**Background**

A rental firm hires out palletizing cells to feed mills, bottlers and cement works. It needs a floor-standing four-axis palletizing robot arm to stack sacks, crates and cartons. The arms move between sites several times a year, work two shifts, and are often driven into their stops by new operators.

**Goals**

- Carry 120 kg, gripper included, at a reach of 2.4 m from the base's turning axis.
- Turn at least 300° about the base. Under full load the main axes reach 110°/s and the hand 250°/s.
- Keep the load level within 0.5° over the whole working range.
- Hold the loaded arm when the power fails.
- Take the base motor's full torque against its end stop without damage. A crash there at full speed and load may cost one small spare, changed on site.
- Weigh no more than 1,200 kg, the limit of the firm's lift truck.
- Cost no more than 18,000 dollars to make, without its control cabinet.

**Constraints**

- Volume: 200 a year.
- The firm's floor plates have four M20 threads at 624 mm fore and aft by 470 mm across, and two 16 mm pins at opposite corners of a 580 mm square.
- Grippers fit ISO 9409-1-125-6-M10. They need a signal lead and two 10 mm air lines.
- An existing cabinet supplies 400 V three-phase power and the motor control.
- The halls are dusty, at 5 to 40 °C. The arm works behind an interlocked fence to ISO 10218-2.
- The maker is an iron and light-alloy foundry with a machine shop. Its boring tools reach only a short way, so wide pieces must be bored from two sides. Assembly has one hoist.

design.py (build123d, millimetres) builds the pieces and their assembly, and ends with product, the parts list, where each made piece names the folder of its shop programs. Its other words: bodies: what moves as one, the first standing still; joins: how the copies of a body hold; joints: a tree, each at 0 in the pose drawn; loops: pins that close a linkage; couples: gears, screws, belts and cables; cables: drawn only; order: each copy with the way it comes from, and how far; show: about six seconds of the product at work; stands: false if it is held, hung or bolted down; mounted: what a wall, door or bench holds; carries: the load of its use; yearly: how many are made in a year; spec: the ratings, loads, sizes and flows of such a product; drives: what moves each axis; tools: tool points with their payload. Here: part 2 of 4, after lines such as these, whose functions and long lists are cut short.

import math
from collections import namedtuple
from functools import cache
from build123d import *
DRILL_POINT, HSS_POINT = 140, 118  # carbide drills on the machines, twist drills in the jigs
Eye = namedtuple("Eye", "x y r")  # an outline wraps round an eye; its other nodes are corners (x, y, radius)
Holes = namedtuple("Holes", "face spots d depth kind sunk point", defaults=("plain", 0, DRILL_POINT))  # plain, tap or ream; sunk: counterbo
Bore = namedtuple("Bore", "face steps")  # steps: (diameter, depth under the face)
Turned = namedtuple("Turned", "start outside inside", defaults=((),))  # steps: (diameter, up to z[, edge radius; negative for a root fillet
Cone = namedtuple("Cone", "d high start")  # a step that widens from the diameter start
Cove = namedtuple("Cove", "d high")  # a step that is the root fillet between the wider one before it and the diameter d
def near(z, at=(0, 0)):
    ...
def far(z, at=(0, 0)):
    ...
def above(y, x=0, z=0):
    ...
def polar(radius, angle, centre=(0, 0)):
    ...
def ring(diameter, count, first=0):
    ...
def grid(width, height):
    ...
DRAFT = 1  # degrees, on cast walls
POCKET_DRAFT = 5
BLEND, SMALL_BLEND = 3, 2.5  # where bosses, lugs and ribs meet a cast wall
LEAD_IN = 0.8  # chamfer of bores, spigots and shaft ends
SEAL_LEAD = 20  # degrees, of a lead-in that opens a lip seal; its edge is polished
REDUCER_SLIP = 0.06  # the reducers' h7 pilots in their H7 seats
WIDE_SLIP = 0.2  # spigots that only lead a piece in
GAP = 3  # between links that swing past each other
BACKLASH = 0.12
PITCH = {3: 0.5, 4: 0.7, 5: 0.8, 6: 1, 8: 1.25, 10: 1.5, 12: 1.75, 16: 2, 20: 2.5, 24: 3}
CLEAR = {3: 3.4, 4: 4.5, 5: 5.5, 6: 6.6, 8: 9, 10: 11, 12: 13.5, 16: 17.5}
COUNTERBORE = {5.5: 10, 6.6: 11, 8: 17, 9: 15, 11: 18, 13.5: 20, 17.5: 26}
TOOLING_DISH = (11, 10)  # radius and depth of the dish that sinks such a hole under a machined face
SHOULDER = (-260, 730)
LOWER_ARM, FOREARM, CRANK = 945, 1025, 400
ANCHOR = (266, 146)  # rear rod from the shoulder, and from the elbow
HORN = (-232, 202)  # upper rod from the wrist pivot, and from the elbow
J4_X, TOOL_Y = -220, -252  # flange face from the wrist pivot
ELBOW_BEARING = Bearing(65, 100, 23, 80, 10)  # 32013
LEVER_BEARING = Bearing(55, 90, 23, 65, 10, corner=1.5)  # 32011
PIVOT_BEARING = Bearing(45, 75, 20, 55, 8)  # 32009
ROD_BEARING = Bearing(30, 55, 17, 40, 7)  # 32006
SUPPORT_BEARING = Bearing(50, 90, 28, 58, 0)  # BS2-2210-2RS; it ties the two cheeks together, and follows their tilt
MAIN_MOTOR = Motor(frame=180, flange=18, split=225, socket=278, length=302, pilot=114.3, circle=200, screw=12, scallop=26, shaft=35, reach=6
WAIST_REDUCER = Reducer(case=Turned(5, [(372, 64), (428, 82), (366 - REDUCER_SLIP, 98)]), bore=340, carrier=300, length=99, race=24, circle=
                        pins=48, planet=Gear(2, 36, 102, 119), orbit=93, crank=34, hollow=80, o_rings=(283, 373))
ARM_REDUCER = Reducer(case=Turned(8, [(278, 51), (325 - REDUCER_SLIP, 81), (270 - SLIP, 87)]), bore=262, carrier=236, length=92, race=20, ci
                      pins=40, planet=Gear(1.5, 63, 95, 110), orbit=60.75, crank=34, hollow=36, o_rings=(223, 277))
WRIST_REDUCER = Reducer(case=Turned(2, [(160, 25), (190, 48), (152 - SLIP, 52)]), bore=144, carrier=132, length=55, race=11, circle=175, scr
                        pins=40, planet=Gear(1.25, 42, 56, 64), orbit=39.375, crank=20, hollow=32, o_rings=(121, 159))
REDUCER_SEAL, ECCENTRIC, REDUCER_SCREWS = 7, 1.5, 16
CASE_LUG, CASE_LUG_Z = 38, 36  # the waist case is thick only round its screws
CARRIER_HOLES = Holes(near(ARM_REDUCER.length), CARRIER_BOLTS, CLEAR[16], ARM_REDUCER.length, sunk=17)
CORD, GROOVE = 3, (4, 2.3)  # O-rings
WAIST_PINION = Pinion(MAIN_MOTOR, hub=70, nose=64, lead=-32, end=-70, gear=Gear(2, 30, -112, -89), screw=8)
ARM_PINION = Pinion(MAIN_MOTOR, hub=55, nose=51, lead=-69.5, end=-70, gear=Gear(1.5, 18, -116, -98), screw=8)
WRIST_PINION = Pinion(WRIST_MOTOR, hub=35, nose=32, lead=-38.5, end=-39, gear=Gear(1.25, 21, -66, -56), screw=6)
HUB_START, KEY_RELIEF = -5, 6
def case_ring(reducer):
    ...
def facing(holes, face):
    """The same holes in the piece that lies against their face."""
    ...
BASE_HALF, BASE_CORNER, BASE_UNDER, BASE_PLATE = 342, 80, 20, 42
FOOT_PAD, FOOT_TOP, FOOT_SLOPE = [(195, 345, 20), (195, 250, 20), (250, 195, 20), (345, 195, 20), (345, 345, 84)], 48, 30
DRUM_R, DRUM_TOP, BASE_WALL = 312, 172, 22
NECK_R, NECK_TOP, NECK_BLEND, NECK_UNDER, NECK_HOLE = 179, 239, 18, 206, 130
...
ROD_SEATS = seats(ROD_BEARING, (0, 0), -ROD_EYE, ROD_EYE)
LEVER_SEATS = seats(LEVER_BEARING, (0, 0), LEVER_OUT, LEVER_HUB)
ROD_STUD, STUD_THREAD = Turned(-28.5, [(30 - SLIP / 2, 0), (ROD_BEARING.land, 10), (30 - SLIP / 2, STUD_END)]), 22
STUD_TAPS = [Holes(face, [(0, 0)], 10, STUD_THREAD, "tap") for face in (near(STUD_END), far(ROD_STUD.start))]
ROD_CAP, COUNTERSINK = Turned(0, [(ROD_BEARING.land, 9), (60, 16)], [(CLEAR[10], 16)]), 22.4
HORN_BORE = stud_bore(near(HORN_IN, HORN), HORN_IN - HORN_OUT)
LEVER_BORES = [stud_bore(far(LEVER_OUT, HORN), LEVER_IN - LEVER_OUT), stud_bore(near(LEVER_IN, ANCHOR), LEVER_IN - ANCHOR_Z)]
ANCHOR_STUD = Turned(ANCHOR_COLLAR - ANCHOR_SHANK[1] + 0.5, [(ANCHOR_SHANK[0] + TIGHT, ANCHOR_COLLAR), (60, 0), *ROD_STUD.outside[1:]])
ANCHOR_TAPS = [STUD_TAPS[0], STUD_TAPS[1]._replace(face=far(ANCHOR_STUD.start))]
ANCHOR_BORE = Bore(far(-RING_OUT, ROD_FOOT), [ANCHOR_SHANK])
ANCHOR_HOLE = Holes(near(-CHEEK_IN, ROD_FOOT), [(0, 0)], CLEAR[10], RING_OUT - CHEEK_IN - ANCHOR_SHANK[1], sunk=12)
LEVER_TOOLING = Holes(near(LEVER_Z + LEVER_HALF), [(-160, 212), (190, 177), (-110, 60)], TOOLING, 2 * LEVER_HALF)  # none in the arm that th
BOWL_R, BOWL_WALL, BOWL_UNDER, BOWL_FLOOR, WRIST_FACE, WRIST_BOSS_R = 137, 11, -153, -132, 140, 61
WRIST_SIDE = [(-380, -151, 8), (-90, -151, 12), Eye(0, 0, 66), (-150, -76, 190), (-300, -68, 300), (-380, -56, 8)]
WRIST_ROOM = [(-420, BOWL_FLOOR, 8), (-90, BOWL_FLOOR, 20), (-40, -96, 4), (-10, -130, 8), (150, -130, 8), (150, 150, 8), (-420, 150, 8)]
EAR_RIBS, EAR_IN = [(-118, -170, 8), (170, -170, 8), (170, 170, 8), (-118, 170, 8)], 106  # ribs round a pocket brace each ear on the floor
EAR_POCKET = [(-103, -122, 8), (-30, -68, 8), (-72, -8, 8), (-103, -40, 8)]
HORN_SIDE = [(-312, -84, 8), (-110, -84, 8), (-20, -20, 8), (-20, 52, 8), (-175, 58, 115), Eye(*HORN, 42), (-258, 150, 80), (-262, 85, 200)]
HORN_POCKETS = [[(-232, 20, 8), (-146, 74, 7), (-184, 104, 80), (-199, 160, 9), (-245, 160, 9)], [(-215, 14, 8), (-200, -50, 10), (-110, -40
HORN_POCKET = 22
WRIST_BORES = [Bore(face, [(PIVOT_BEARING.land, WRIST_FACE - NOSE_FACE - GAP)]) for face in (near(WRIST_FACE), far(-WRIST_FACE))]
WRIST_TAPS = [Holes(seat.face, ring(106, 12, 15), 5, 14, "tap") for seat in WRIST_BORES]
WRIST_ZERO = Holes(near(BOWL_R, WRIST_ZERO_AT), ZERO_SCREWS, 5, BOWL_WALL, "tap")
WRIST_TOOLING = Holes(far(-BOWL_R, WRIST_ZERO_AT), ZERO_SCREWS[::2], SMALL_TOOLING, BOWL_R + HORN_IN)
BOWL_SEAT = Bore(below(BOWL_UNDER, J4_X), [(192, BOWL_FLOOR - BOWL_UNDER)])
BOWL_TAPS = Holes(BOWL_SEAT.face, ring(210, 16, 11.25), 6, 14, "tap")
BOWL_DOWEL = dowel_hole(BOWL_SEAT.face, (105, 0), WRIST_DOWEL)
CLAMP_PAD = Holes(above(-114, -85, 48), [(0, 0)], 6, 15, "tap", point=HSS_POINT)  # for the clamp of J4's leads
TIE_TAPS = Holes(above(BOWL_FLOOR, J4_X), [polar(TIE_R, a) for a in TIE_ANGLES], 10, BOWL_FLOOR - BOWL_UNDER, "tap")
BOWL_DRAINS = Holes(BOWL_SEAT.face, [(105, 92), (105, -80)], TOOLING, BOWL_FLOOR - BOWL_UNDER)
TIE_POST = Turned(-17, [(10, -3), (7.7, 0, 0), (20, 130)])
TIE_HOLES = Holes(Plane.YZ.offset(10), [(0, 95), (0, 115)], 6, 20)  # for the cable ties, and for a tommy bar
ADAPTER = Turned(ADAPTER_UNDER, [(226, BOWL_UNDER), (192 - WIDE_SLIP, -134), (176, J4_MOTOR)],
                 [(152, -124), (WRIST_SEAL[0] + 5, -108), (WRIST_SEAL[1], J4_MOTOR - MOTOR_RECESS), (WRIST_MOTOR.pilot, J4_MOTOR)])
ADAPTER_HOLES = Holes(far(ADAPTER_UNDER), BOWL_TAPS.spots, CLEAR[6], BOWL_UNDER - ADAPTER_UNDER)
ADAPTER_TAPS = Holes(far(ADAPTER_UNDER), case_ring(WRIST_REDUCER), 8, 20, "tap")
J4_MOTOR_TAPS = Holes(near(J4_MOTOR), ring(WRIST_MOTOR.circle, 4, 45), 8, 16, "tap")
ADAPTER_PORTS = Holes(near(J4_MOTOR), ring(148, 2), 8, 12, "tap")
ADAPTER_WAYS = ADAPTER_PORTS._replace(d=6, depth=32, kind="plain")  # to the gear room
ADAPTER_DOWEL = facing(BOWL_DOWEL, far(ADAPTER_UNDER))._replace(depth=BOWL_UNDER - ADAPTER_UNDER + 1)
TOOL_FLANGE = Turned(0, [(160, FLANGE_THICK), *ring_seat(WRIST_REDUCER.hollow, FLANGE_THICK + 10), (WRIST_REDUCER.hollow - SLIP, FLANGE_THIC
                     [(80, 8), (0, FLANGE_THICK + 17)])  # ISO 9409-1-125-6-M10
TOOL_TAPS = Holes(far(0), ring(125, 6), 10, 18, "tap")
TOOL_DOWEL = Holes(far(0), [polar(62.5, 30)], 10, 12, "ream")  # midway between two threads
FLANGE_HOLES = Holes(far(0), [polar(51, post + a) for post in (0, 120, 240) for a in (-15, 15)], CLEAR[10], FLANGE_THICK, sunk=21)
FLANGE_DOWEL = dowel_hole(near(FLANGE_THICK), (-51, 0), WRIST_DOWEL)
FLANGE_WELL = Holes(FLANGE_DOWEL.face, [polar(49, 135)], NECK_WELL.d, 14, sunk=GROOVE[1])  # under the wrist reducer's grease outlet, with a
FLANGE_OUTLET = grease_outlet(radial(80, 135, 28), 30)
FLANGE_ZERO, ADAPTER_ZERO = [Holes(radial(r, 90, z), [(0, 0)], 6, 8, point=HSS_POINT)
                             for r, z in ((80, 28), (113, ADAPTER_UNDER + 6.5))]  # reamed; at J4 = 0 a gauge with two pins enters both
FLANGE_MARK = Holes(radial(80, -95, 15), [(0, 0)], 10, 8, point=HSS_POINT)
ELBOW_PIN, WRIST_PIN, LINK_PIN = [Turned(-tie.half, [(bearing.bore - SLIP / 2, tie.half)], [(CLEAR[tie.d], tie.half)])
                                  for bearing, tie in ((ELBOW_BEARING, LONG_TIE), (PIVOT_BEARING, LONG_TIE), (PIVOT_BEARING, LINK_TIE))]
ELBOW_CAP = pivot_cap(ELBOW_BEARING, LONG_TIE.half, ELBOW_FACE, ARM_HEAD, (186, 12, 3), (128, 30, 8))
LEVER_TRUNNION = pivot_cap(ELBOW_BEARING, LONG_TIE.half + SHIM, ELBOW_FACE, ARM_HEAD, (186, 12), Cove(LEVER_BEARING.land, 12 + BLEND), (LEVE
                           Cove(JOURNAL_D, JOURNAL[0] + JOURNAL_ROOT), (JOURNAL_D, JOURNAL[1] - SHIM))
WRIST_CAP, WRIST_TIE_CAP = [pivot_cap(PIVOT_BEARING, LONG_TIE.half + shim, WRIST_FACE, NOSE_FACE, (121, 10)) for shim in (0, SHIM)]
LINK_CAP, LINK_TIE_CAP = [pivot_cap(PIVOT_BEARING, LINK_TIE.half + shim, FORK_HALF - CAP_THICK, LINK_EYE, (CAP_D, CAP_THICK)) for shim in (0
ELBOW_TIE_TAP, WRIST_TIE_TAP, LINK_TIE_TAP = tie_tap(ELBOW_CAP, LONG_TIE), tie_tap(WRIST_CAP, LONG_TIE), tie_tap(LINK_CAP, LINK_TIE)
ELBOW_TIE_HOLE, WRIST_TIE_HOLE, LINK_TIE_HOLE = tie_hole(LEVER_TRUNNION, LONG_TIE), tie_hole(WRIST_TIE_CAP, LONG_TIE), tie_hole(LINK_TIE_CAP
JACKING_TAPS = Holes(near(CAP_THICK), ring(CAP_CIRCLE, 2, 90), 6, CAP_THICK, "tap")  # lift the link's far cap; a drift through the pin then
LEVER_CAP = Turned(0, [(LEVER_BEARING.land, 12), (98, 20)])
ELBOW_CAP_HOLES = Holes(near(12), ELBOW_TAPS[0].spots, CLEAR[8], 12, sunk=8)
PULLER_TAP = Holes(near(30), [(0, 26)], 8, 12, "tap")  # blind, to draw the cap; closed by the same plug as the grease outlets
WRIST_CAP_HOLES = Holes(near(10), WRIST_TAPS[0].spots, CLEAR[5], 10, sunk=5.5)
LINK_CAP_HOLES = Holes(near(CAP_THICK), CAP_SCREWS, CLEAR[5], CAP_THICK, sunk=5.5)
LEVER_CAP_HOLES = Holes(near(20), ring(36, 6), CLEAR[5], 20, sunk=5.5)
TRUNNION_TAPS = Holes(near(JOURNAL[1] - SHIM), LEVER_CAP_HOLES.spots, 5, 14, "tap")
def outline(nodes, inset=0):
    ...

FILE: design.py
def slab(nodes, low, high, edge=0, parting=0, inset=0, draft=DRAFT):
    """An outline from z = low to high, drafted away from the parting, with both rims rounded."""
    parting = min(max(parting, low), high)
    with BuildPart() as part:
        loft([Pos(0, 0, z) * outline(nodes, inset + abs(z - parting) * math.tan(math.radians(draft))) for z in sorted({low, parting, high})], ruled=True)
        if edge:
            levels = part.edges().group_by(Axis.Z)
            fillet(levels[0] + levels[-1], edge)
    return part.part


def boss(at, radius, low, high, edge=3, parting=0):
    """A round boss along Z, drafted away from the parting."""
    parting = min(max(parting, low), high)
    side = [(radius - abs(z - parting) * math.tan(math.radians(DRAFT)), z, edge * (z in (low, high))) for z in sorted({low, parting, high})]
    return Pos(*at) * spun([(0, low, 0), *side, (0, high, 0)])


def pocket(nodes, mouth, floor, edge=4):
    """The room of a cast pocket; it stands out of its mouth."""
    out = mouth + math.copysign(edge + 2, mouth - floor)
    return slab(nodes, min(out, floor), max(out, floor), edge, parting=out, draft=POCKET_DRAFT)


def across(nodes, skew=0, inset=0, reach=600):
    """A plan (x, z) drawn through the side view."""
    with BuildPart() as part:
        extrude(Rot(0, 0, skew) * (Plane.XZ * outline(nodes, inset)), amount=reach, both=True)
    return part.part


def spun(corners):
    """A body of revolution about Z through corners (radius, z, blend)."""
    with BuildPart() as part:
        with BuildSketch(Plane.XZ) as sketch:
            Polygon(*[c[:2] for c in corners], align=None)
            for r, z, blend in corners:
                if blend:
                    fillet(sketch.vertices().sort_by_distance((r, z, 0))[0], blend)
        revolve(axis=Axis.Z)
    return part.part


def tube(outer, inner, low, high):
    return spun([(inner / 2, low, 0), (outer / 2, low, 0), (outer / 2, high, 0), (inner / 2, high, 0)])


def contour(start, steps, way):
    """Points (r, z, radius of the arc that ends there) along the steps of an outside (way 1) or a bore (way -1), free edges broken."""
    points, low = [], start
    for k, (d, high, *given) in enumerate(steps):
        if isinstance(steps[k], Cone):
            points += [(steps[k].start / 2, low, 0), (d / 2, high, 0)]
            low = high
            continue
        if isinstance(steps[k], Cove):
            points += [(d / 2 + high - low, low, 0), (d / 2, high, low - high)]
            low = high
            continue
        r, size, arc = d / 2, (given[0] if given else LEAD_IN), (given[0] if given else 0)
        free = [d and size and (not 0 <= j < len(steps) or way * (d - steps[j][0]) > 2 * size) for j in (k - 1, k + 1)]
        points += [(r - way * size, low, 0), (r, low + size, 0)] if free[0] and not arc else [(r, low, 0)]
        points += [(r, high - abs(size), 0), (r - way * size, high, arc)] if free[1] or arc < 0 else [(r, high, 0)]
        low = high
    return [p for k, p in enumerate(points) if not (0 < k < len(points) - 1 and points[k - 1][0] == p[0] == points[k + 1][0])]


def turned(shape):
    sides = [contour(shape.start, shape.outside, 1), contour(shape.start, shape.inside or [(0, shape.outside[-1][1])], -1)]
    with BuildPart() as part:
        with BuildSketch(Plane.XZ):
            with BuildLine():
                for way, side in zip((-1, 1), sides):
                    for a, b in zip(side, side[1:]):
                        if b[2]:
                            RadiusArc(a[:2], b[:2], way * b[2])
                        else:
                            Line(a[:2], b[:2])
                for end in (0, -1):
                    Line(sides[0][end][:2], sides[1][end][:2])
            make_face()
        revolve(axis=Axis.Z)
    return part.part


def drilled_depth(holes):
    """How far the drill's full diameter goes: past a thread, or past the reamer."""
    return holes.depth + {"tap": 3 * PITCH.get(holes.d, 0), "ream": 2, "plain": 0.5}[holes.kind]


def drill_size(holes):
    return {"tap": round(holes.d - PITCH.get(holes.d, 0) + 0.01, 1), "ream": holes.d - 0.2 if holes.d < 13 else round(holes.d) - 0.5, "plain": holes.d}[holes.kind]


def on(holes, lift=0):
    """Where the head of each screw of a pattern bears."""
    return [holes.face.location * Pos(x, y, lift - holes.sunk) for x, y in holes.spots]


def drilled(*patterns):
    """The room of drilled, tapped, reamed and counterbored holes."""
    rooms = []
    for holes in patterns:
        r, core, deep = holes.d / 2, drill_size(holes) / 2, drilled_depth(holes)
        mouth = [(COUNTERBORE[holes.d] / 2, 1), (COUNTERBORE[holes.d] / 2, -holes.sunk), (r, -holes.sunk)] if holes.sunk else [(r, 1)]
        step = [(r, -holes.depth), (core, -holes.depth)] if core < r else []
        tip = [(core, -deep), (0, -deep - core / math.tan(math.radians(holes.point / 2)))]
        room = spun([(*p, 0) for p in reversed([(0, 1), *mouth, *step, *tip])])
        rooms += [place * room for place in on(holes, holes.sunk)]
    return rooms


def bored(*bores):
    """The room of stepped bores, each step with its lead-in."""
    rooms = []
    for face, steps in bores:
        points, top = [(0, 1), (steps[0][0] / 2 + LEAD_IN, 1)], 0
        for d, depth in steps:
            points += [(d / 2 + LEAD_IN, -top), (d / 2, -top - LEAD_IN), (d / 2, -depth)]
            top = depth
        rooms.append(face.location * spun([(*p, 0) for p in reversed([*points, (0, -top)])]))
    return rooms


def sharp_edges(part, least=25, most=180):
    """The edges at which two faces meet at an angle between these."""
    sides = {}
    for face in part.faces():
        for edge in face.edges():
            sides.setdefault(edge, []).append(face)
    return [e for e, f in sides.items() if len(f) == 2 and least < f[0].normal_at(e @ 0.5).get_angle(f[1].normal_at(e @ 0.5)) < most]


def roots(builder, select=Select.NEW):
    """The inside corners that the last feature has made."""
    edges, normals = set(builder.edges(select)), {}
    for face in builder.faces():
        for edge in [e for e in face.edges() if e in edges]:
            normals.setdefault(edge, []).append(face.normal_at(edge @ 0.5))
    return [e for e, n in normals.items() if len(n) == 2 and n[0].cross(n[1]).dot(e % 0.5) < -0.1]


def shoulder_bore(bearing):
    """The bore between two bearings, on whose ends their cups rest."""
    return bearing.outer - 9


def tip_diameter(gear):
    return gear.module * (gear.teeth + 2)


def toothed(gear):
    """An involute spur wheel of 20 degrees, a tooth on +X."""
    pitch, pressure = gear.module * gear.teeth / 2, math.radians(20)
    base, root, tip = pitch * math.cos(pressure), pitch - 1.25 * gear.module, pitch + gear.module

    def half(r):
        roll = math.acos(min(base / r, 1))
        return math.degrees((math.pi * gear.module / 2 - BACKLASH) / (2 * pitch) + math.tan(pressure) - pressure - math.tan(roll) + roll)

    radii, step = (root, pitch, tip), 360 / gear.teeth
    edges = []
    for k in range(gear.teeth):
        up, down = ([polar(r, k * step + way * half(r)) for r in radii] for way in (-1, 1))
        edges += [Edge.make_three_point_arc(*up), Edge.make_line(up[2], down[2]), Edge.make_three_point_arc(*down[::-1]),
                  Edge.make_line(down[0], polar(root, (k + 1) * step - half(root)))]
    with BuildPart() as part:
        extrude(Pos(0, 0, gear.low) * Face(Wire(edges)), amount=gear.high - gear.low, dir=(0, 0, 1))
    return part.part


def box_nodes(x0, x1, y0, y1, radius):
    return [(x0, y0, radius), (x1, y0, radius), (x1, y1, radius), (x0, y1, radius)]


# ---- Castings; stock is what the foundry leaves on the faces that are machined
def base_room():
    inner, roof = DRUM_R - BASE_WALL, DRUM_TOP - BASE_WALL - 4
    with BuildPart() as part:
        add(spun([(0, -5, 0), (inner, -5, 0), (inner - 3, roof, 14), (NECK_R - BASE_WALL, roof, 14), (NECK_R - BASE_WALL - 1, NECK_UNDER, 8),
                  (NECK_HOLE / 2, NECK_UNDER, 0), (NECK_HOLE / 2 - 1, NECK_TOP + 10, 0), (0, NECK_TOP + 10, 0)]))
        add(slab(PIN_BAY, -10, PIN_BAY_Z[1], parting=PIN_BAY_Z[1], inset=-BASE_WALL), mode=Mode.SUBTRACT)  # leaves the wall and floor of the bay
    return part.part


def base_casting(stock=0):
    with BuildPart() as rib:
        add(across(BASE_RIB))
        add(slab(box_nodes(DRUM_R - 20, 420, -RIB_THICK / 2 - 2, RIB_THICK / 2 + 2, 3), BASE_PLATE - 10, DRUM_TOP + 10), mode=Mode.INTERSECT)
        split(bisect_by=Plane.YZ.offset(DRUM_R - 12))
        fillet([e for e in sharp_edges(rib.part) if e.center().X > DRUM_R and e.center().Z > BASE_PLATE], 4)
    with BuildPart() as part:
        add(slab(box_nodes(-BASE_HALF, BASE_HALF, -BASE_HALF, BASE_HALF, BASE_CORNER), BASE_UNDER, BASE_PLATE))
        fillet(part.edges().group_by(Axis.Z)[-1], 5)
        add(spun([(0, BASE_PLATE, 0), (DRUM_R, BASE_PLATE, 0), (DRUM_R - 3, DRUM_TOP, 5), (NECK_R + 1, DRUM_TOP, NECK_BLEND),
                  (NECK_R - 0.3, NECK_TOP + stock, 0), (0, NECK_TOP + stock, 0)]))
        add([Rot(0, 0, angle) * rib.part for angle in RIB_ANGLES])
        fillet(roots(part, Select.ALL), 5)
        add(slab(box_nodes(200, TRUNK_END + 12, -TRUNK_HALF, TRUNK_HALF, 6), BASE_UNDER, TRUNK_TOP, 4))
        split(bisect_by=Plane.YZ.offset(TRUNK_END + stock), keep=Keep.BOTTOM)
        for pad in (slab(FOOT_PAD, BASE_UNDER, FOOT_TOP), slab(FOOT_PAD, -stock, BASE_UNDER, parting=BASE_UNDER, draft=FOOT_SLOPE)):
            add([Rot(0, 0, 90 * k) * pad for k in range(4)])
        ridge = slab(RIDGE, DRUM_TOP - 5, DRUM_TOP + RIDGE_HEIGHT, 3, draft=POCKET_DRAFT)
        add([Rot(0, 0, 360 * k / RIDGES) * ridge for k in range(1, RIDGES) if 4 * k != 3 * RIDGES])  # none at the stop pin's bay
        add(slab(box_nodes(STOP_R - 42, STOP_R + 42, -30, 30, 8), DRUM_TOP - 10, STOP_PAD + stock))
        add(base_room(), mode=Mode.SUBTRACT)
        add(slab(PIN_BAY, *PIN_BAY_Z, 6, parting=PIN_BAY_Z[1]), mode=Mode.SUBTRACT)
        with BuildSketch(POST_TAPS.face.offset(10)):  # cable way to the box
            RectangleRounded(*TRUNK_MOUTH, 15)
        extrude(amount=-110, mode=Mode.SUBTRACT)
    return part.part


def make_base():
    with BuildPart() as part:
        add(base_casting())
        add(bored(NECK_SEAT), mode=Mode.SUBTRACT)
        add(drilled(NECK_HOLES, ANCHOR_HOLES, JACK_HOLES, BLOCK_TAPS, POST_TAPS, BASE_EARTH_TAP), mode=Mode.SUBTRACT)
        add(drilled(PAD_DOWEL, NECK_DOWEL, FOOT_DOWELS, NECK_WELL, *WAIST_OUTLET), mode=Mode.SUBTRACT)
    return part.part


UPRIGHT = above(0).location  # stands a body of revolution on the Y axis of a side view


def pedestal(rest, web):
    (long, thick), seat = REST_TOP, rest.buffer[2]
    with BuildPart() as part:
        add(rest.face * slab(box_nodes(-long / 2, long / 2, seat, seat + thick, 4), *rest.top, 2, draft=0))
        add(slab(web, *rest.web, 3, draft=0))
        fillet(roots(part), SMALL_BLEND)
    return part.part

def turret_casting(stock=0):
    under = TURRET_UNDER - stock
    with BuildPart() as saddle:
        add(slab(SADDLE, -CHEEK_OUT + 8, CHEEK_OUT - 8))
        add(UPRIGHT * tube(2 * TURRET_R - 6, 0, under, TURRET_TOP), mode=Mode.INTERSECT)
    with BuildPart() as part:
        add([slab(nodes, *sorted((side * CHEEK_IN, side * CHEEK_OUT)), 6) for side, nodes in ((1, NEAR_CHEEK), (-1, FAR_CHEEK))])
        add(slab(DECK, -CHEEK_IN - 10, CHEEK_IN + 10, draft=0))
        fillet(roots(part), DECK_BLEND)
        add(UPRIGHT * spun([(0, under, 0), (TIER_R, under, 0), (TIER_R, TURRET_TOP, 12), (0, TURRET_TOP, 0)]))
        fillet(roots(part), TIER_BLEND)
        for side, pockets in ((1, CHEEK_POCKETS), (-1, FAR_POCKETS)):
            add([pocket(p, side * CHEEK_IN, side * (CHEEK_IN + CHEEK_POCKET)) for p in pockets], mode=Mode.SUBTRACT)
            add(boss(SHOULDER, RING_R, *sorted((side * RING_IN, side * (RING_OUT + stock))), edge=0))
            fillet([e for e in roots(part) if abs(e.center().Z) > CHEEK_OUT - 5], 2)
            for hole in (boss(EAR[:2], LIFTING_HOLE / 2, *sorted((side * RING_IN, side * RING_OUT)), 0, side * RING_OUT),
                         slab(CABLE_HOLE, *sorted((side * RING_IN, side * RING_OUT)), parting=side * RING_OUT)):
                add(hole, mode=Mode.SUBTRACT)
        add(slab(LOCK_LUG, CHEEK_IN + 8, LOCK_HOLE.face.origin.Z, 5))
        fillet(roots(part), BLEND)
        add(boss(ROD_FOOT, 31, -RING_OUT - stock, -CHEEK_OUT + 10, edge=0))
        fillet(roots(part), SMALL_BLEND)
        add(UPRIGHT * spun([(0, under, 0), (TURRET_R, under, 0), (TURRET_R, TURRET_STEP, 14), (TIER_R, TURRET_STEP + 2, 8), (TIER_R, TURRET_STEP + 12, 0), (0, TURRET_STEP + 12, 0)]))
        add(saddle.part)
        add(slab(NOSE, -NOSE_HALF, NOSE_HALF, 8))
        fillet(roots(part), SMALL_BLEND)
        add([pocket(NOSE_POCKET, side * NOSE_HALF, side * NOSE_POCKET_Z) for side in (1, -1)], mode=Mode.SUBTRACT)
        add(UPRIGHT * Pos(-STOP_R, 0) * tube(STOP_BOSS, 0, under, TURRET_UNDER + 18))
        add(slab(ZERO_LUG, -ZERO_LUG_HALF, ZERO_LUG_HALF, 5))
        fillet(roots(part), BLEND)
        add([UPRIGHT * Pos(*post) * tube(DECK_BOSS[0], 0, TURRET_TOP - 5, TURRET_TOP + DECK_BOSS[1]) for post in DECK_TAPS.spots])
        fillet(roots(part), BLEND)
        for rest, web in zip(RESTS, REST_WEBS):
            add(pedestal(rest, web))
            fillet(roots(part), BLEND)
        add(UPRIGHT * Pos(*J1_MOTOR) * spun([(0, PINION_FLOOR - 10, 0), (J1_BOSS_R - 14, PINION_FLOOR - 10, 0), (J1_BOSS_R, TURRET_STEP + 10, 0),
                                             (J1_BOSS_R, J1_BOSS_TOP + stock, 0), (0, J1_BOSS_TOP + stock, 0)]))
        add(UPRIGHT * spun([(0, under - 1, 0), (GEAR_ROOM[0][0], under - 1, 0), *GEAR_ROOM, (SLEEVE_WAY / 2, GEAR_ROOM[-1][1], 0),
                            (SLEEVE_WAY / 2, TURRET_TOP + 1, 0), (0, TURRET_TOP + 1, 0)]), mode=Mode.SUBTRACT)
        add(slab(NOSE_ROOM, -NOSE_ROOM_HALF, NOSE_ROOM_HALF, 10), mode=Mode.SUBTRACT)
        add(UPRIGHT * Pos(*J1_MOTOR) * tube(PINION_ROOM, 0, PINION_FLOOR, J1_BOSS_TOP + 10), mode=Mode.SUBTRACT)
    return part.part


def make_turret():
    with BuildPart() as part:
        add(turret_casting())
        add(bored(WAIST_SEAT, CENTRE_SEAT, SLEEVE_SEAT, J1_SEAT, ANCHOR_BORE, STOP_SEAT, *SHOULDER_SEATS), mode=Mode.SUBTRACT)
        add(drilled(WAIST_TAPS, STOP_TAP, J1_TAPS, *SHOULDER_TAPS, ANCHOR_HOLE, LOCK_HOLE, DECK_DRAINS, WAIST_FILL, WAIST_VENT, DECK_TAPS), mode=Mode.SUBTRACT)
        add(drilled(FILL_WAY, TURRET_TOOLING, *REST_TAPS, SPACER_TAP, WAIST_DOWEL, *SHOULDER_DOWELS, LUG_ZERO, CHEEK_ZERO), mode=Mode.SUBTRACT)
    return part.part


def lower_arm_body(inset=0):
    with BuildPart() as part:
        add(slab(ARM_SIDE, inset - ARM_HALF, ARM_HALF - inset, ARM_EDGE - inset / 2, inset=inset))
        add(slab(CRANK_RELIEF, RELIEF_Z - inset, 2 * ARM_HALF, 5, parting=2 * ARM_HALF, inset=-inset - 2), mode=Mode.SUBTRACT)
        if not inset:
            fillet(sharp_edges(part.part), BLEND)
    return part.part


def lower_arm_casting(stock=0):
    elbow = (LOWER_ARM, 0)
    with BuildPart() as room:
        add(lower_arm_body(ARM_WALL))
        add(slab(CHIN, -ARM_HALF, ARM_HALF), mode=Mode.SUBTRACT)
        add(FOOT_HOLDER.face.location * tube(HOLDER_SEAT[0], 0, -FOOT_HOLDER.depth, 0), mode=Mode.SUBTRACT)
    with BuildPart() as part:
        add(lower_arm_body())
        add([slab(box_nodes(*pad, 4), -half, half, 2) for *pad, half in ARM_PADS])
        fillet(roots(part), SMALL_BLEND)
        add(slab(HEEL, *HEEL_Z, 2))
        fillet(roots(part), BLEND)
        add(room.part, mode=Mode.SUBTRACT)
        add(slab(ARM_SLOT, -2 * ARM_HALF, 2 * ARM_HALF, draft=0), mode=Mode.SUBTRACT)
        fillet(part.edges(Select.NEW), BLEND)
        add([slab(window, -half, half, corner) for window, half, corner in ARM_WINDOWS], mode=Mode.SUBTRACT)
        add(boss((0, 0), HUB_R, -HUB_Z - stock, -62, edge=0))  # hub for the J2 reducer
        fillet([e for e in roots(part) if e.center().Z < ARM_WALL / 2 - ARM_HALF], BLEND)
        add(boss((0, 0), HUB_DISH[0], -HUB_Z - 20, -HUB_Z + HUB_DISH[1], parting=-HUB_Z - 20), mode=Mode.SUBTRACT)
        add(boss((0, 0), 60, SUPPORT_Z - 8, RELIEF_Z - 2))  # boss of the support bearing
        fillet(roots(part), BLEND)
        add(tube(shoulder_bore(SUPPORT_BEARING), 0, 0, ARM_HALF), mode=Mode.SUBTRACT)
        add(Pos(*elbow) * spun([(0, -ARM_HEAD - stock, 0), (61, -ARM_HEAD - stock, 0), (62, -45, 8), (55, -35, 8), (55, 35, 8), (62, 45, 8), (61, ARM_HEAD + stock, 0), (0, ARM_HEAD + stock, 0)]))
        add(Pos(*elbow) * tube(shoulder_bore(ELBOW_BEARING), 0, -2 * ARM_HALF, 2 * ARM_HALF), mode=Mode.SUBTRACT)
    return part.part


def make_lower_arm():
    with BuildPart() as part:
        add(lower_arm_casting())
        add(bored(ARM_HUB_SEAT, SUPPORT_SEAT, *ELBOW_SEATS), mode=Mode.SUBTRACT)
        add(drilled(ARM_HUB_TAPS, *BUFFER_TAPS, STRAP_TAPS, FOOT_HOLDER, ARM_TOOLING, ARM_HUB_DOWEL, ARM_ZERO, *ARM_OUTLET), mode=Mode.SUBTRACT)
    return part.part


def dish(at, face, way=1):
    """The cast dish round a tooling hole."""
    return boss(at, TOOLING_DISH[0] + 1, *sorted((face - way * TOOLING_DISH[1], face + way * 20)), parting=face + way * 20)


def crank_casting(stock=0):
    slot = LINK_EYE + GAP
    with BuildPart() as part:
        add(slab(CRANK_SIDE, 0, 2 * LINK_Z, parting=LINK_Z))
        add(across(CRANK_PLAN, CRANK_SKEW), mode=Mode.INTERSECT)
        fillet(sharp_edges(part.part), 6)
        add(boss((0, 0), HUB_R, LINK_Z - 8, HUB_Z + stock, 0, LINK_Z))
        fillet(roots(part), BLEND)
        add(boss((0, 0), HUB_DISH[0], HUB_Z - HUB_DISH[1], HUB_Z + 20, parting=HUB_Z + 20), mode=Mode.SUBTRACT)
        add(boss((0, 0), 36, CRANK_SHAFT_SEAT.face.origin.Z - stock, LINK_Z, 0, LINK_Z))
        add(boss((CRANK, 0), FORK_BOSS_R + 1, LINK_Z - FORK_HALF, LINK_Z + FORK_HALF, 4, LINK_Z))
        fillet(roots(part), 2)
        add(slab(CRANK_THROAT, LINK_Z - slot, LINK_Z + slot, 2, draft=0), mode=Mode.SUBTRACT)
        add(slab(CRANK_NOTCH, 0, RELIEF_Z + GAP, BLEND), mode=Mode.SUBTRACT)
    return part.part


def make_crank():
    with BuildPart() as part:
        add(crank_casting())
        add(bored(CRANK_HUB_SEAT, CRANK_SHAFT_SEAT, *CRANK_BORES), mode=Mode.SUBTRACT)
        add(drilled(CRANK_HUB_TAPS, *cap_taps(CRANK_BORES), CRANK_TOOLING, CRANK_HUB_DOWEL, CRANK_ZERO, *CRANK_OUTLET), mode=Mode.SUBTRACT)
    return part.part


def push_link_casting(stock=0):
    with BuildPart() as part:
        add(slab(LINK_SIDE, -50, 50))
        add(across([(x, -z, r) for x, z, r in LINK_PLAN] + LINK_PLAN[::-1]), mode=Mode.INTERSECT)
        fillet(sharp_edges(part.part), 5)
        for side in (1, -1):
            add(pocket(LINK_GROOVE, side * LINK_PLAN[2][1], side * LINK_GROOVE_Z, 8), mode=Mode.SUBTRACT)
            add(pocket(LINK_PANEL, side * LINK_PLAN[0][1], side * LINK_PANEL_Z), mode=Mode.SUBTRACT)
        for x in (0, LOWER_ARM):
            add(boss((x, 0), 49, -LINK_EYE - stock, LINK_EYE + stock, edge=0))
            fillet(roots(part), SMALL_BLEND)
            add(Pos(x, 0) * tube(shoulder_bore(PIVOT_BEARING), 0, -50, 50), mode=Mode.SUBTRACT)
    return part.part


def make_push_link():
    with BuildPart() as part:
        add(push_link_casting())
        add(bored(*LINK_SEATS), mode=Mode.SUBTRACT)
        add(drilled(LINK_TAPS, LINK_TOOLING), mode=Mode.SUBTRACT)
    return part.part


def forearm_bounds(inset=0):
    """The forearm's flanks: its plan, and the two slopes of the hump."""
    slope = math.tan(math.radians(BEVEL_ANGLE))
    ridge = BEVEL_Y + FOREARM_HALF / slope - inset / math.sin(math.radians(BEVEL_ANGLE))
    with BuildPart() as part:
        add(across(FOREARM_PLAN, BEAM_SKEW, inset))
        with BuildSketch(Plane.YZ.offset(CRANK + 100)):
            Polygon((ridge, 0), (ridge - 600, 600 * slope), (ridge - 600, -600 * slope), align=None)
        extrude(amount=-(FOREARM + CRANK + 180), mode=Mode.INTERSECT)
        fillet(sharp_edges(part.part, most=55), 16)
    return part.part


def forearm_room(inset):
    with BuildPart() as part:
        add(slab(FOREARM_SIDE, -ELBOW_FACE, ELBOW_FACE, inset=inset + 1, draft=0))
        add(slab(FOREARM_MOUTH, -ELBOW_FACE, ELBOW_FACE, inset=inset - FOREARM_WALL, draft=0))
        add(forearm_bounds(inset), mode=Mode.INTERSECT)
    return part.part


def forearm_skin():
    with BuildPart() as part:
        add(slab(FOREARM_SIDE, -ELBOW_FACE, ELBOW_FACE))
        add(forearm_bounds(), mode=Mode.INTERSECT)
        fillet(sharp_edges(part.part), FOREARM_EDGE)
    return part.part


def forearm_casting(stock=0):
    slot, tail, nose = LINK_EYE + GAP, (CRANK, 0), (-FOREARM, 0)
    with BuildPart() as knees:
        add(slab(KNEE, -ELBOW_FACE, ELBOW_FACE, draft=0))
        add(across(FOREARM_PLAN, BEAM_SKEW, KNEE_WALL), mode=Mode.SUBTRACT)
    with BuildPart() as room:
        add(forearm_room(FOREARM_WALL))
        add(knees.part, mode=Mode.SUBTRACT)
    with BuildPart() as part:
        add(forearm_skin())
        add(slab(WEDGE, -WEDGE_HALF, WEDGE_HALF, 3))
        fillet(roots(part), SMALL_BLEND)
        add(room.part, mode=Mode.SUBTRACT)
        add([slab(nodes, -FOREARM_HALF, FOREARM_HALF, draft=0) for nodes in FOREARM_SLOTS], mode=Mode.SUBTRACT)
        fillet(part.edges(Select.NEW), SMALL_BLEND)
        add(slab(NOSE_WINDOW, -WINDOW_HALF - 8, WINDOW_HALF + 8, 6), mode=Mode.SUBTRACT)
        for side in (1, -1):
            add(boss((0, 0), ELBOW_R, *sorted((side * 110, side * (ELBOW_FACE + stock))), edge=0))
            add(boss((0, 0), 58, *sorted((side * (ARM_HEAD + GAP), side * 120))))
            fillet(roots(part), BLEND)
            add(dish(FOREARM_TOOLING.spots[0], side * ELBOW_FACE, side), mode=Mode.SUBTRACT)
        add(boss(tail, FORK_BOSS_R, LINK_Z + slot, LINK_Z + FORK_HALF, 4))
        add(boss(tail, FORK_BOSS_R, TAIL_FAR, LINK_Z - slot, 4))
        add(boss(nose, NOSE_BOSS_R, -NOSE_FACE - stock, NOSE_FACE + stock, edge=0))
        fillet(roots(part), BLEND)
        add(Pos(*nose) * tube(shoulder_bore(PIVOT_BEARING), 0, -FOREARM_HALF, FOREARM_HALF), mode=Mode.SUBTRACT)
        add([place * tube(HOLDER_SEAT[0], 0, -BELLY_HOLES.depth, 0) for place in on(BELLY_HOLES)])  # seats of the conduit holders
        for (wide, deep), start in ((STOP_BAR, 0), (STOP_RIB, 2)):
            bar = slab(box_nodes(-wide / 2, wide / 2, -deep, -start, 5), -ELBOW_FACE, ELBOW_FACE, draft=0)
            add(STOP_FACE * bar & forearm_bounds(FOREARM_WALL / 4))
    return part.part


def make_forearm():
    with BuildPart() as part:
        add(forearm_casting())
        add(bored(*ELBOW_BORES, *TAIL_BORES, *NOSE_SEATS), mode=Mode.SUBTRACT)
        add(drilled(*ELBOW_TAPS, *cap_taps(TAIL_BORES), FOREARM_ZERO, BELLY_HOLES, FOREARM_TOOLING), mode=Mode.SUBTRACT)
    return part.part


def lever_casting(stock=0):
    low, high = LEVER_Z - LEVER_HALF, LEVER_Z + LEVER_HALF
    with BuildPart() as rib:
        add(slab(LEVER_RIB, ANCHOR_Z, LEVER_Z, parting=LEVER_Z))
        add(across(LEVER_RIB_SIDE, LEVER_RIB_SKEW), mode=Mode.INTERSECT)
        fillet([e for e in sharp_edges(rib.part) if e.center().Z < low], 4)
    with BuildPart() as part:
        add(slab(LEVER_SIDE, low, high, parting=LEVER_Z))
        add(slab(LEVER_WINDOW, low - 1, high + 1, parting=LEVER_Z, draft=-2 * DRAFT), mode=Mode.SUBTRACT)
        fillet(sharp_edges(part.part), 4)
        add(rib.part)
        fillet(roots(part), BLEND)
        add(boss((0, 0), LEVER_HUB_R, LEVER_OUT - stock, LEVER_HUB + stock, 0, LEVER_Z))
        fillet(roots(part), BLEND)
        add(boss(HORN, ROD_EYE_R, LEVER_OUT - stock, LEVER_IN + stock, 0, LEVER_Z))
        fillet(roots(part), BLEND)
        add(boss(ANCHOR, ROD_EYE_R, ANCHOR_Z - stock, LEVER_IN + stock, 0, LEVER_Z))
        fillet(roots(part), BLEND)
        add(tube(shoulder_bore(LEVER_BEARING), 0, ANCHOR_Z, 0), mode=Mode.SUBTRACT)
    return part.part


def make_levelling_lever():
    with BuildPart() as part:
        add(lever_casting())
        add(bored(*LEVER_SEATS, *LEVER_BORES), mode=Mode.SUBTRACT)
        add(drilled(LEVER_TOOLING), mode=Mode.SUBTRACT)
    return part.part


def rod_casting(side, groove, joint, stock=0):
    (thick, deep, wide), (x, y, _) = ROD_FLANGE, joint.origin
    plan = [(-100, ROD_HALF, 4), (x - thick - ROD_FLARE[0], ROD_HALF, 40), (x - thick + ROD_FLARE[0], ROD_HALF + 2 * ROD_FLARE[1], 4)]
    with BuildPart() as part:
        add(slab(side, -wide / 2, wide / 2))
        add(across([(u, -z, r) for u, z, r in plan] + plan[::-1]), mode=Mode.INTERSECT)
        fillet(sharp_edges(part.part), 3)
        add([pocket(groove, way * ROD_HALF, way * ROD_WEB) for way in (1, -1)], mode=Mode.SUBTRACT)
        add(boss((0, 0), ROD_EYE_R, -ROD_EYE - stock, ROD_EYE + stock, edge=0))
        fillet(roots(part), SMALL_BLEND)
        add(slab(box_nodes(x - thick, x + 3, y - deep / 2, y + deep / 2, 3), -wide / 2, wide / 2, 2))
        fillet(roots(part), SMALL_BLEND)
        add(tube(shoulder_bore(ROD_BEARING), 0, -wide, wide), mode=Mode.SUBTRACT)
    return part.part


def rod_holes(joint):
    return Holes(joint, ROD_BOLTS, CLEAR[10], ROD_FLANGE[0]), Holes(joint, ROD_DOWELS, 6, 9, point=HSS_POINT)  # the dowel holes are reamed


def rod_half(side, groove, joint, *tooling):
    with BuildPart() as part:
        add(rod_casting(side, groove, joint))
        split(bisect_by=joint, keep=Keep.BOTTOM)
        with BuildSketch():  # seats of the bolt heads and nuts
            with Locations(*[(joint.origin.X - ROD_FLANGE_SEAT - 10, joint.origin.Y + way * (ROD_NOTCH + 20)) for way in (1, -1)]):
                RectangleRounded(20, 40, 4)
        extrude(amount=ROD_FLANGE[2], both=True, mode=Mode.SUBTRACT)
        add(bored(*ROD_SEATS), mode=Mode.SUBTRACT)
        add(drilled(*rod_holes(joint), *tooling), mode=Mode.SUBTRACT)
    return part.part


def make_upper_rod_half():
    return rod_half(UPPER_ROD_SIDE, UPPER_ROD_GROOVE, ROD_JOINTS[0])

def make_rear_rod_half():
    return rod_half(REAR_ROD_SIDE, REAR_ROD_GROOVE, ROD_JOINTS[1], ROD_TOOLING)


def bowl_plan(inset=0):
    return across([Eye(J4_X, 0, BOWL_R), (200, -BOWL_R, 20), (200, BOWL_R, 20)], inset=inset)


def wrist_casting(stock=0):
    with BuildPart() as room:
        add(slab(WRIST_ROOM, -WRIST_FACE, WRIST_FACE, draft=0))
        add(bowl_plan(BOWL_WALL), mode=Mode.INTERSECT)
        add([slab(EAR_RIBS, *sorted((side * EAR_IN, side * 2 * WRIST_FACE)), 4, draft=0) for side in (1, -1)], mode=Mode.SUBTRACT)
    with BuildPart() as horn:
        add(slab(HORN_SIDE, 2 - BOWL_R, HORN_IN, 5))
        add([pocket(nodes, HORN_IN, HORN_IN - HORN_POCKET, 3) for nodes in HORN_POCKETS], mode=Mode.SUBTRACT)
        add(bowl_plan(1), mode=Mode.INTERSECT)
    with BuildPart() as part:
        add(slab(WRIST_SIDE, -WRIST_FACE, WRIST_FACE))
        add(bowl_plan(), mode=Mode.INTERSECT)
        fillet(sharp_edges(part.part), 4)
        add(room.part, mode=Mode.SUBTRACT)
        fillet(roots(part, Select.ALL), BLEND)
        add([pocket(EAR_POCKET, side * EAR_IN, side * (BOWL_R - BOWL_WALL)) for side in (1, -1)], mode=Mode.SUBTRACT)
        add(horn.part)
        add(boss(HORN, 34, HORN_OUT - stock, HORN_IN - 10, edge=0))
        add(tube(2 * WRIST_BOSS_R - 4, 0, -NOSE_FACE - GAP, 0), mode=Mode.SUBTRACT)
        for side in (1, -1):
            add(boss((0, 0), WRIST_BOSS_R, *sorted((side * (NOSE_FACE + GAP), side * (WRIST_FACE + stock))), edge=0))
        add(Pos(J4_X, 0) * UPRIGHT * tube(230, 0, BOWL_UNDER - stock, BOWL_FLOOR - 5))
        add(CLAMP_PAD.face.location * boss((0, 0), DECK_BOSS[0] / 2, BOWL_FLOOR - 3 - CLAMP_PAD.face.origin.Y, 0, edge=1, parting=BOWL_FLOOR))
    return part.part


def make_wrist():
    with BuildPart() as part:
        add(wrist_casting())
        add(bored(*WRIST_BORES, HORN_BORE, BOWL_SEAT), mode=Mode.SUBTRACT)
        add(drilled(*WRIST_TAPS, WRIST_ZERO, BOWL_TAPS, TIE_TAPS, BOWL_DRAINS, WRIST_TOOLING, BOWL_DOWEL, CLAMP_PAD), mode=Mode.SUBTRACT)
    return part.part


def shoulder_plate_casting(stock=0):
    spigot, (room, ceiling) = PLATE_SPIGOT / 2 + stock, PLATE_ROOM
    with BuildPart() as part:
        add(spun([(0, ceiling, 0), (room - 2, ceiling, 6), (room + 1, PLATE_IN - stock, 0), (spigot - LEAD_IN, PLATE_IN - stock, 0), (spigot, PLATE_IN - stock + LEAD_IN, 0),
                  (spigot + stock / 3, PLATE_UNDER - stock, 0), (PLATE_R, PLATE_UNDER - stock, 0), (PLATE_R - 1, PLATE_FACE, 9), (DOME_R + 1, PLATE_FACE, SMALL_BLEND),
                  (DOME_R - 1, DOME_TOP, 10), (0, DOME_TOP, 0)]))
        half = MAIN_MOTOR.frame / 2 + 4
        add(slab(box_nodes(-half, half, -half, half, 22), DOME_TOP - 10, MOTOR_Z + stock))
        fillet(roots(part), SMALL_BLEND)
    return part.part


def make_shoulder_plate():
    with BuildPart() as part:
        add(shoulder_plate_casting())
        add(bored(PLATE_SEAT, PLATE_PILOT), mode=Mode.SUBTRACT)
        add(drilled(PLATE_HOLES, PLATE_TAPS, PLATE_PORTS), mode=Mode.SUBTRACT)
    return part.part


# ---- Turned and milled pieces
def turned_and_drilled(shape, *patterns):
    with BuildPart() as part:
        add(turned(shape))
        add(drilled(*patterns), mode=Mode.SUBTRACT)
    return part.part


def make_elbow_pin():
    return turned(ELBOW_PIN)


def make_wrist_pin():
    return turned(WRIST_PIN)


def make_link_pin():
    return turned(LINK_PIN)


def make_support_shaft():
    return turned(SUPPORT_SHAFT)


def make_elbow_cap():
    return turned_and_drilled(ELBOW_CAP, ELBOW_CAP_HOLES, PULLER_TAP, ELBOW_TIE_TAP)


def make_lever_trunnion():
    return turned_and_drilled(LEVER_TRUNNION, ELBOW_CAP_HOLES, TRUNNION_TAPS, ELBOW_TIE_HOLE)


def make_wrist_cap():
    return turned_and_drilled(WRIST_CAP, WRIST_CAP_HOLES, WRIST_TIE_TAP)


def make_wrist_tie_cap():
    return turned_and_drilled(WRIST_TIE_CAP, WRIST_CAP_HOLES, WRIST_TIE_HOLE)


def make_link_cap():
    return turned_and_drilled(LINK_CAP, LINK_CAP_HOLES, LINK_TIE_TAP)


def make_link_tie_cap():
    return turned_and_drilled(LINK_TIE_CAP, LINK_CAP_HOLES, LINK_TIE_HOLE, JACKING_TAPS)


def make_lever_cap():
    return turned_and_drilled(LEVER_CAP, LEVER_CAP_HOLES)


def make_rod_stud():
    return turned_and_drilled(ROD_STUD, *STUD_TAPS)


def make_anchor_stud():
    return turned_and_drilled(ANCHOR_STUD, *ANCHOR_TAPS)


def make_rod_cap():
    with BuildPart() as part:
        add(turned(ROD_CAP))
        with Locations((0, 0, ROD_CAP.outside[-1][1])):
            CounterSinkHole(CLEAR[10] / 2, COUNTERSINK / 2, counter_sink_angle=90)
    return part.part


def make_cable_sleeve():
    return turned_and_drilled(SLEEVE, SLEEVE_HOLES)


def make_sleeve_guard():
    return turned_and_drilled(SLEEVE_GUARD, *GUARD_TAPS)


def make_wrist_adapter():
    return turned_and_drilled(ADAPTER, ADAPTER_HOLES, ADAPTER_TAPS, J4_MOTOR_TAPS, ADAPTER_PORTS, ADAPTER_WAYS, ADAPTER_DOWEL, ADAPTER_ZERO)


def make_tool_flange():
    return turned_and_drilled(TOOL_FLANGE, TOOL_TAPS, TOOL_DOWEL, FLANGE_HOLES, FLANGE_MARK, FLANGE_DOWEL, FLANGE_WELL, *FLANGE_OUTLET, FLANGE_ZERO)


def make_tie_post():
    return turned_and_drilled(TIE_POST, TIE_HOLES)


def make_stop_pin():
    with BuildPart() as part:
        add(turned(STOP_PIN))
        with BuildSketch(Plane.XZ):
            for (x, low), (_, high) in STOP_FLANKS:
                with Locations((x, (low + high) / 2)):
                    SlotCenterToCenter(high - low, 2 * STOP_RUNOUT, rotation=90)
        extrude(amount=STOP_BORE, both=True, mode=Mode.SUBTRACT)
        with BuildSketch(Plane.YZ), Locations(STOP_FLAT):
            RectangleRounded(STOP_BORE, STOP_FLAT_WIDTH, STOP_FLAT_CORNER, align=(Align.MIN, Align.CENTER))
        extrude(amount=STOP_BORE, both=True, mode=Mode.SUBTRACT)
    return part.part


def make_stop_collar():
    return tube(*STOP_COLLAR[:2], 0, STOP_COLLAR[2])


def make_stop_block():
    with BuildPart() as part:
        with BuildSketch():
            RectangleRounded(*STOP_BLOCK[:2], BLOCK_CORNER)
        extrude(amount=STOP_BLOCK[2])
        chamfer(part.edges().group_by(Axis.Z)[-1], 2)
        add([Pos(*at) * tube(BLOCK_FLUTE, 0, 0, STOP_BLOCK[2]) for at in FLUTE_AT], mode=Mode.SUBTRACT)
        add(drilled(BLOCK_HOLES, BLOCK_DOWEL_HOLE, BLOCK_ZERO), mode=Mode.SUBTRACT)
    return part.part


def make_waist_motor_plate():
    with BuildPart() as part:
        with BuildSketch():
            RectangleRounded(J1_PLATE, J1_PLATE, J1_PLATE_CORNER)
        extrude(amount=J1_PLATE_THICK)
        chamfer(part.edges().group_by(Axis.Z)[-1], LEAD_IN)
        add(turned(Turned(-J1_SPIGOT[1], [(J1_SPIGOT[0] - WIDE_SLIP, 2)])))
        add(bored(J1_PLATE_SEAT), mode=Mode.SUBTRACT)
        add(drilled(J1_PLATE_HOLES, J1_MOTOR_TAPS), mode=Mode.SUBTRACT)
    return part.part


def make_centre_gear():
    with BuildPart() as part:
        add(turned(CENTRE_GEAR._replace(outside=[CENTRE_GEAR.outside[0], *CENTRE_GEAR.outside[-3:]], inside=())))
        add(toothed(SUN))
        bore, top = CENTRE_GEAR.inside[0]
        add(bored(*[Bore(face, [(bore, top - CENTRE_GEAR.start - 5)]) for face in (near(top), far(CENTRE_GEAR.start))]), mode=Mode.SUBTRACT)
        add(KEY_SEAT.location * parallel_key(WHEEL_KEY), mode=Mode.SUBTRACT)
    return part.part


def make_centre_wheel():
    with BuildPart() as part:
        add(turned(CENTRE_WHEEL._replace(outside=CENTRE_WHEEL.outside[1:], inside=())))
        add(toothed(WHEEL))
        top = CENTRE_WHEEL.inside[0][1]
        add(bored(*[Bore(face, [(WHEEL_BORE, top - WHEEL.low - 5)]) for face in (near(top), far(WHEEL.low))]), mode=Mode.SUBTRACT)
        with BuildSketch():
            Rectangle(WHEEL_KEYWAY, WHEEL_KEY[0], align=(Align.MIN, Align.CENTER))
        extrude(amount=top, mode=Mode.SUBTRACT)
    return part.part


def pinion_blank(pinion):
    """Teeth, a neck for the hob to run out, and a hub that takes the motor's shaft and carries the seal; teeth and nose pass clear of the lip."""
    gear, motor = pinion.gear, pinion.motor
    neck = math.floor(gear.module * (gear.teeth - 2.5)) - 0.5
    lead_in = Cone(pinion.hub, pinion.lead + (pinion.hub - pinion.nose) / 2 / math.tan(math.radians(SEAL_LEAD)), pinion.nose)
    return Turned(gear.low, [(tip_diameter(gear), gear.high, 0), (neck, pinion.end, 0), (pinion.nose, pinion.lead, 0), lead_in, (pinion.hub, HUB_START)],
                  [(CLEAR[pinion.screw], -motor.reach, 0), (2 * keyway_reach(motor) + 3, KEY_RELIEF - motor.reach, 0), (motor.shaft, KEY_RELIEF + 2 - motor.reach, 0), (motor.shaft, HUB_START)])


def keyway_reach(motor):
    return motor.shaft / 2 + {10: 3.3, 6: 2.8}[motor.key[0]]  # DIN 6885


def input_gear(pinion):
    blank, motor = pinion_blank(pinion), pinion.motor
    with BuildPart() as part:
        add(turned(blank._replace(outside=blank.outside[1:])))
        add(toothed(pinion.gear))
        add(tube(CLEAR[pinion.screw], 0, blank.start, pinion.end), mode=Mode.SUBTRACT)
        with BuildSketch():
            Rectangle(keyway_reach(motor), motor.key[0], align=(Align.MIN, Align.CENTER))
        extrude(amount=1 - motor.reach, mode=Mode.SUBTRACT)
    return part.part


def make_waist_pinion():
    return input_gear(WAIST_PINION)


def make_arm_pinion():
    return input_gear(ARM_PINION)


def make_wrist_pinion():
    return input_gear(WRIST_PINION)


# ---- Sheet pieces and the board
def folded_edge(width, reach, height):
    """A flange that folds up from z = 0; its outer face lies at x = reach."""
    with BuildPart() as part:
        with BuildSketch(Plane.XZ) as sketch:
            start = reach - BOX_BEND - BOX_SHEET - 1
            Polygon((start, 0), (reach, 0), (reach, height), (reach - BOX_SHEET, height), (reach - BOX_SHEET, BOX_SHEET), (start, BOX_SHEET), align=None)
            fillet(sketch.vertices().sort_by_distance((reach, 0, 0))[0], BOX_BEND + BOX_SHEET)
            fillet(sketch.vertices().sort_by_distance((reach - BOX_SHEET, BOX_SHEET, 0))[0], BOX_BEND)
        extrude(amount=width / 2, both=True)
    return part.part


def make_connector_box():
    (wide, high, deep), corner = BOX, 2 * (BOX_BEND + BOX_SHEET)
    with BuildPart() as part:
        with BuildSketch():
            Rectangle(wide - corner, high - corner)
            RectangleRounded(*BOX_WINDOW, 6, mode=Mode.SUBTRACT)
            with Locations(*POST_TAPS.spots, *BASE_EARTH_TAP.spots):
                Circle(CLEAR[6] / 2, mode=Mode.SUBTRACT)
        extrude(amount=BOX_SHEET)
        for turn, reach, root, width in BOX_WALLS:
            add(Rot(0, 0, turn) * folded_edge(root - corner, reach, deep))
            with Locations(Rot(0, 0, turn) * Pos(reach, 0, deep)):
                Box(BOX_SHEET, width, deep - BOX_RELIEF, align=(Align.MAX, Align.CENTER, Align.MAX))
    return part.part


def make_box_gasket():  # as cut, before it is squeezed
    with BuildPart() as part:
        with BuildSketch():
            RectangleRounded(*BOX[:2], BOX_BEND)
            RectangleRounded(*BOX_WINDOW, 6, mode=Mode.SUBTRACT)
            with Locations(*POST_TAPS.spots, *BASE_EARTH_TAP.spots):
                Circle(GASKET_HOLE / 2, mode=Mode.SUBTRACT)
        extrude(amount=GASKET)
    return part.part


def panel_blank():
    with BuildSketch() as sketch:
        RectangleRounded(*BOX[:2], BOX_BEND)
        with Locations(*CONNECTORS):
            RectangleRounded(*CONNECTOR_CUT, 2, mode=Mode.SUBTRACT)
        for spots, d in ((POST_TAPS.spots, CLEAR[6]), (UNIONS, UNION_HOLE)):
            with Locations(*spots):
                Circle(d / 2, mode=Mode.SUBTRACT)
    return sketch.sketch


def make_connector_panel():
    with BuildPart() as part:
        extrude(panel_blank(), amount=PANEL_SHEET)
        add(drilled(CONNECTOR_TAPS, EARTH_TAP, STANDOFF_HOLES), mode=Mode.SUBTRACT)
    return part.part


def strip(size, spots, hole):
    with BuildPart() as part:
        with BuildSketch():
            RectangleRounded(*size[:2], 2.5)
            with Locations(*spots):
                Circle(hole / 2, mode=Mode.SUBTRACT)
        extrude(amount=size[2])
    return part.part


def make_zero_plate():
    return strip(ZERO_PLATE, ZERO_SCREWS, CLEAR[5])


def make_clamp_strap():
    return strip(STRAP, [(0, 0), *STRAP_TAPS.spots], CLEAR[6])


def make_harness_grommet():
    """Opens along its slit to go round the finished loom; squeezed into the base's trunk, it closes and grips each lead."""
    with BuildPart() as part:
        with BuildSketch():
            RectangleRounded(*[size + GROMMET_SQUEEZE for size in TRUNK_MOUTH], 15)
            for (*_, d), x in NOTCHES.items():
                with Locations((x, 0)):
                    Circle(d / 2, mode=Mode.SUBTRACT)
            with Locations((min(NOTCHES.values()), 0)):
                Rectangle(TRUNK_MOUTH[0], GROMMET_SLIT, align=(Align.MIN, Align.CENTER), mode=Mode.SUBTRACT)
        extrude(amount=GROMMET)
    return part.part


def make_battery_board():
    with BuildPart() as part:
        with BuildSketch():
            Rectangle(*BOARD[:2])
            with Locations(*BOARD_HOLES):
                Circle(1.6, mode=Mode.SUBTRACT)
            with Locations(CELL_AT), Locations(*CELL_PEGS):
                Circle(1.3, mode=Mode.SUBTRACT)
        extrude(amount=BOARD[2])
    return part.part


# ---- Bought cycloidal reducers, from the output face; their pins, lobes and needle cages are left out
def reducer_levels(r):
    """Where the lower main bearing, the pair of discs and the upper main bearing begin."""
    low, high = r.case.start + REDUCER_SEAL, r.case.outside[-1][1] - 2 - r.race
    return low, low + r.race, high


def disc_thickness(r):
    _, start, end = reducer_levels(r)
    return (end - start) / 2 - 1.5


def disc_places(r):
    start = reducer_levels(r)[1] + 1
    return [Pos(ECCENTRIC, 0, start), Pos(-ECCENTRIC, 0, start + disc_thickness(r) + 1)]


def o_ring_groove(mean, face, way):
    return tube(mean + GROOVE[0], mean - GROOVE[0], *sorted((face, face + way * GROOVE[1])))


def reducer_case(r):
    top = r.case.outside[1][1]
    with BuildPart() as part:
        add(turned(r.case._replace(inside=[(r.bore, r.case.outside[-1][1])])))
        if r is WAIST_REDUCER:
            with BuildSketch(Plane.XY.offset(CASE_LUG_Z)):
                with PolarLocations(r.circle / 2, REDUCER_SCREWS, 180 / REDUCER_SCREWS):
                    Rectangle(CASE_LUG, CASE_LUG)
                Circle(r.case.outside[1][0] / 2, mode=Mode.INTERSECT)
            extrude(amount=top - CASE_LUG_Z - 2)
        add(o_ring_groove(r.o_rings[1], top, -1), mode=Mode.SUBTRACT)
        add(drilled(Holes(near(top), case_ring(r), CLEAR[r.screw], top)), mode=Mode.SUBTRACT)
        if r is not WRIST_REDUCER:
            add(drilled(WAIST_DOWEL._replace(face=near(top)) if r is WAIST_REDUCER else facing(SHOULDER_DOWELS[0], far(r.case.outside[0][1]))), mode=Mode.SUBTRACT)
    return part.part

def carrier_posts(r, play=0):
    """The three posts that join the carrier's halves through the discs."""
    outer, inner = r.carrier / 2 - 8, max(r.hollow / 2 + 10, r.orbit - 10)
    return [Rot(0, 0, a) * outline([(*polar(inner, -14), 3), (*polar(outer, -19), 5), (*polar(outer, 19), 5), (*polar(inner, 14), 3)], -play) for a in (60, 180, 300)]


def carrier_taps(r):
    if r is WAIST_REDUCER:
        return [Holes(far(0), NECK_HOLES.spots, 16, 26, "tap"), Holes(far(0), SLEEVE_HOLES.spots, 5, 11, "tap")]
    return [Holes(far(0), FLANGE_HOLES.spots, 10, 16, "tap")] if r is WRIST_REDUCER else []


def carrier_ways(r):
    """The dowel hole, and the grease outlet of a carrier whose hollow is closed."""
    if r is ARM_REDUCER:
        return [facing(ARM_HUB_DOWEL, far(0))]
    dowel, well = (NECK_DOWEL, NECK_WELL) if r is WAIST_REDUCER else (FLANGE_DOWEL, FLANGE_WELL)
    return [facing(dowel, far(0)), facing(well, far(0))._replace(d=6, depth=reducer_levels(r)[1], sunk=0)]


def reducer_carrier(r):
    low, start, end = reducer_levels(r)
    with BuildPart() as part:
        add(turned(Turned(0, [(r.carrier - REDUCER_SLIP, low - 0.05), (r.carrier - 8, start)], [(r.hollow, start)])))
        add(turned(Turned(end, [(r.carrier - 8, end + r.race + 0.05), (r.carrier, r.length)], [(r.hollow + 4, r.length)])))
        for post in carrier_posts(r):
            extrude(Pos(0, 0, start) * post, amount=end - start, dir=(0, 0, 1))
        add([Pos(*spot) * tube(r.crank - 2 * ECCENTRIC - 1, 0, 6, r.length) for spot in ring(2 * r.orbit, 3)], mode=Mode.SUBTRACT)
        add(o_ring_groove(r.o_rings[0], 0, 1), mode=Mode.SUBTRACT)
        add(drilled(*carrier_taps(r) or [CARRIER_HOLES], *carrier_ways(r)), mode=Mode.SUBTRACT)
        if r is WAIST_REDUCER:
            add(bored(CARRIER_SEAT), mode=Mode.SUBTRACT)
    return part.part


def ball_bearing(bore, outer, width):
    """Both rings, with the row of balls drawn as one."""
    section = (outer - bore) / 2
    with BuildPart() as part:
        with BuildSketch(Plane.XZ):
            with Locations(((bore + outer) / 4, width / 2)):
                chamfer(Rectangle(section, width).vertices(), 0.5)
                Rectangle(0.4 * section, width, mode=Mode.SUBTRACT)
                Circle(0.3 * section)
        revolve(axis=Axis.Z)
    return part.part


def cycloid_disc(r):
    with BuildPart() as part:
        with BuildSketch():
            Circle(r.bore / 2 - ECCENTRIC - 0.05)
            Circle(r.hollow / 2 + 2 * ECCENTRIC, mode=Mode.SUBTRACT)
            with PolarLocations(r.orbit, 3):
                Circle(r.crank / 2 + 2 * ECCENTRIC + 0.05, mode=Mode.SUBTRACT)
            add(carrier_posts(r, ECCENTRIC + 0.05), mode=Mode.SUBTRACT)
        extrude(amount=disc_thickness(r))
    return part.part


def eccentric_shaft(r):
    with BuildPart() as part:
        add(tube(r.crank - 2 * ECCENTRIC - 1.05, 0, 6.05, r.planet.high + 2))
        add([place * tube(r.crank, 0, 0, disc_thickness(r)) for place in disc_places(r)])
        add(toothed(r.planet))
        add(tube(tip_diameter(r.planet) * 0.7, r.crank + 4, r.planet.high - 2, r.planet.high), mode=Mode.SUBTRACT)
    return part.part


def lip_seal(shaft, bore, width):  # as fitted; its sprung lip is smaller when free
    with BuildPart() as part:
        add(spun([(shaft / 2, 0, 0), (bore / 2, 0, 0.6), (bore / 2, width, 0.6), (shaft / 2, width, 0)]))
        add(tube(bore - 4, shaft + 3, 0, width / 2), mode=Mode.SUBTRACT)
    return part.part


def o_ring(mean):
    with BuildPart() as part:
        Torus(mean / 2, CORD / 2)
    return part.part


# ---- Bought servo motors, from the mounting face
def motor_section(m):
    with BuildSketch() as sketch:
        RectangleRounded(m.frame, m.frame, 12)
        with PolarLocations(m.circle / 2, 4, 45):
            Circle(m.scallop, mode=Mode.SUBTRACT)
        with Locations(*grid(*[m.circle / 2 ** 0.5 + 40] * 2)):
            RectangleRounded(40 + 2 * m.scallop, 40 + 2 * m.scallop, m.scallop, mode=Mode.SUBTRACT)
    return sketch.sketch


def motor_holes(m):
    return Holes(near(m.flange), ring(m.circle, 4, 45), CLEAR[m.screw], m.flange)


def motor_bore(m):
    return m.circle - 2 * m.scallop - 8
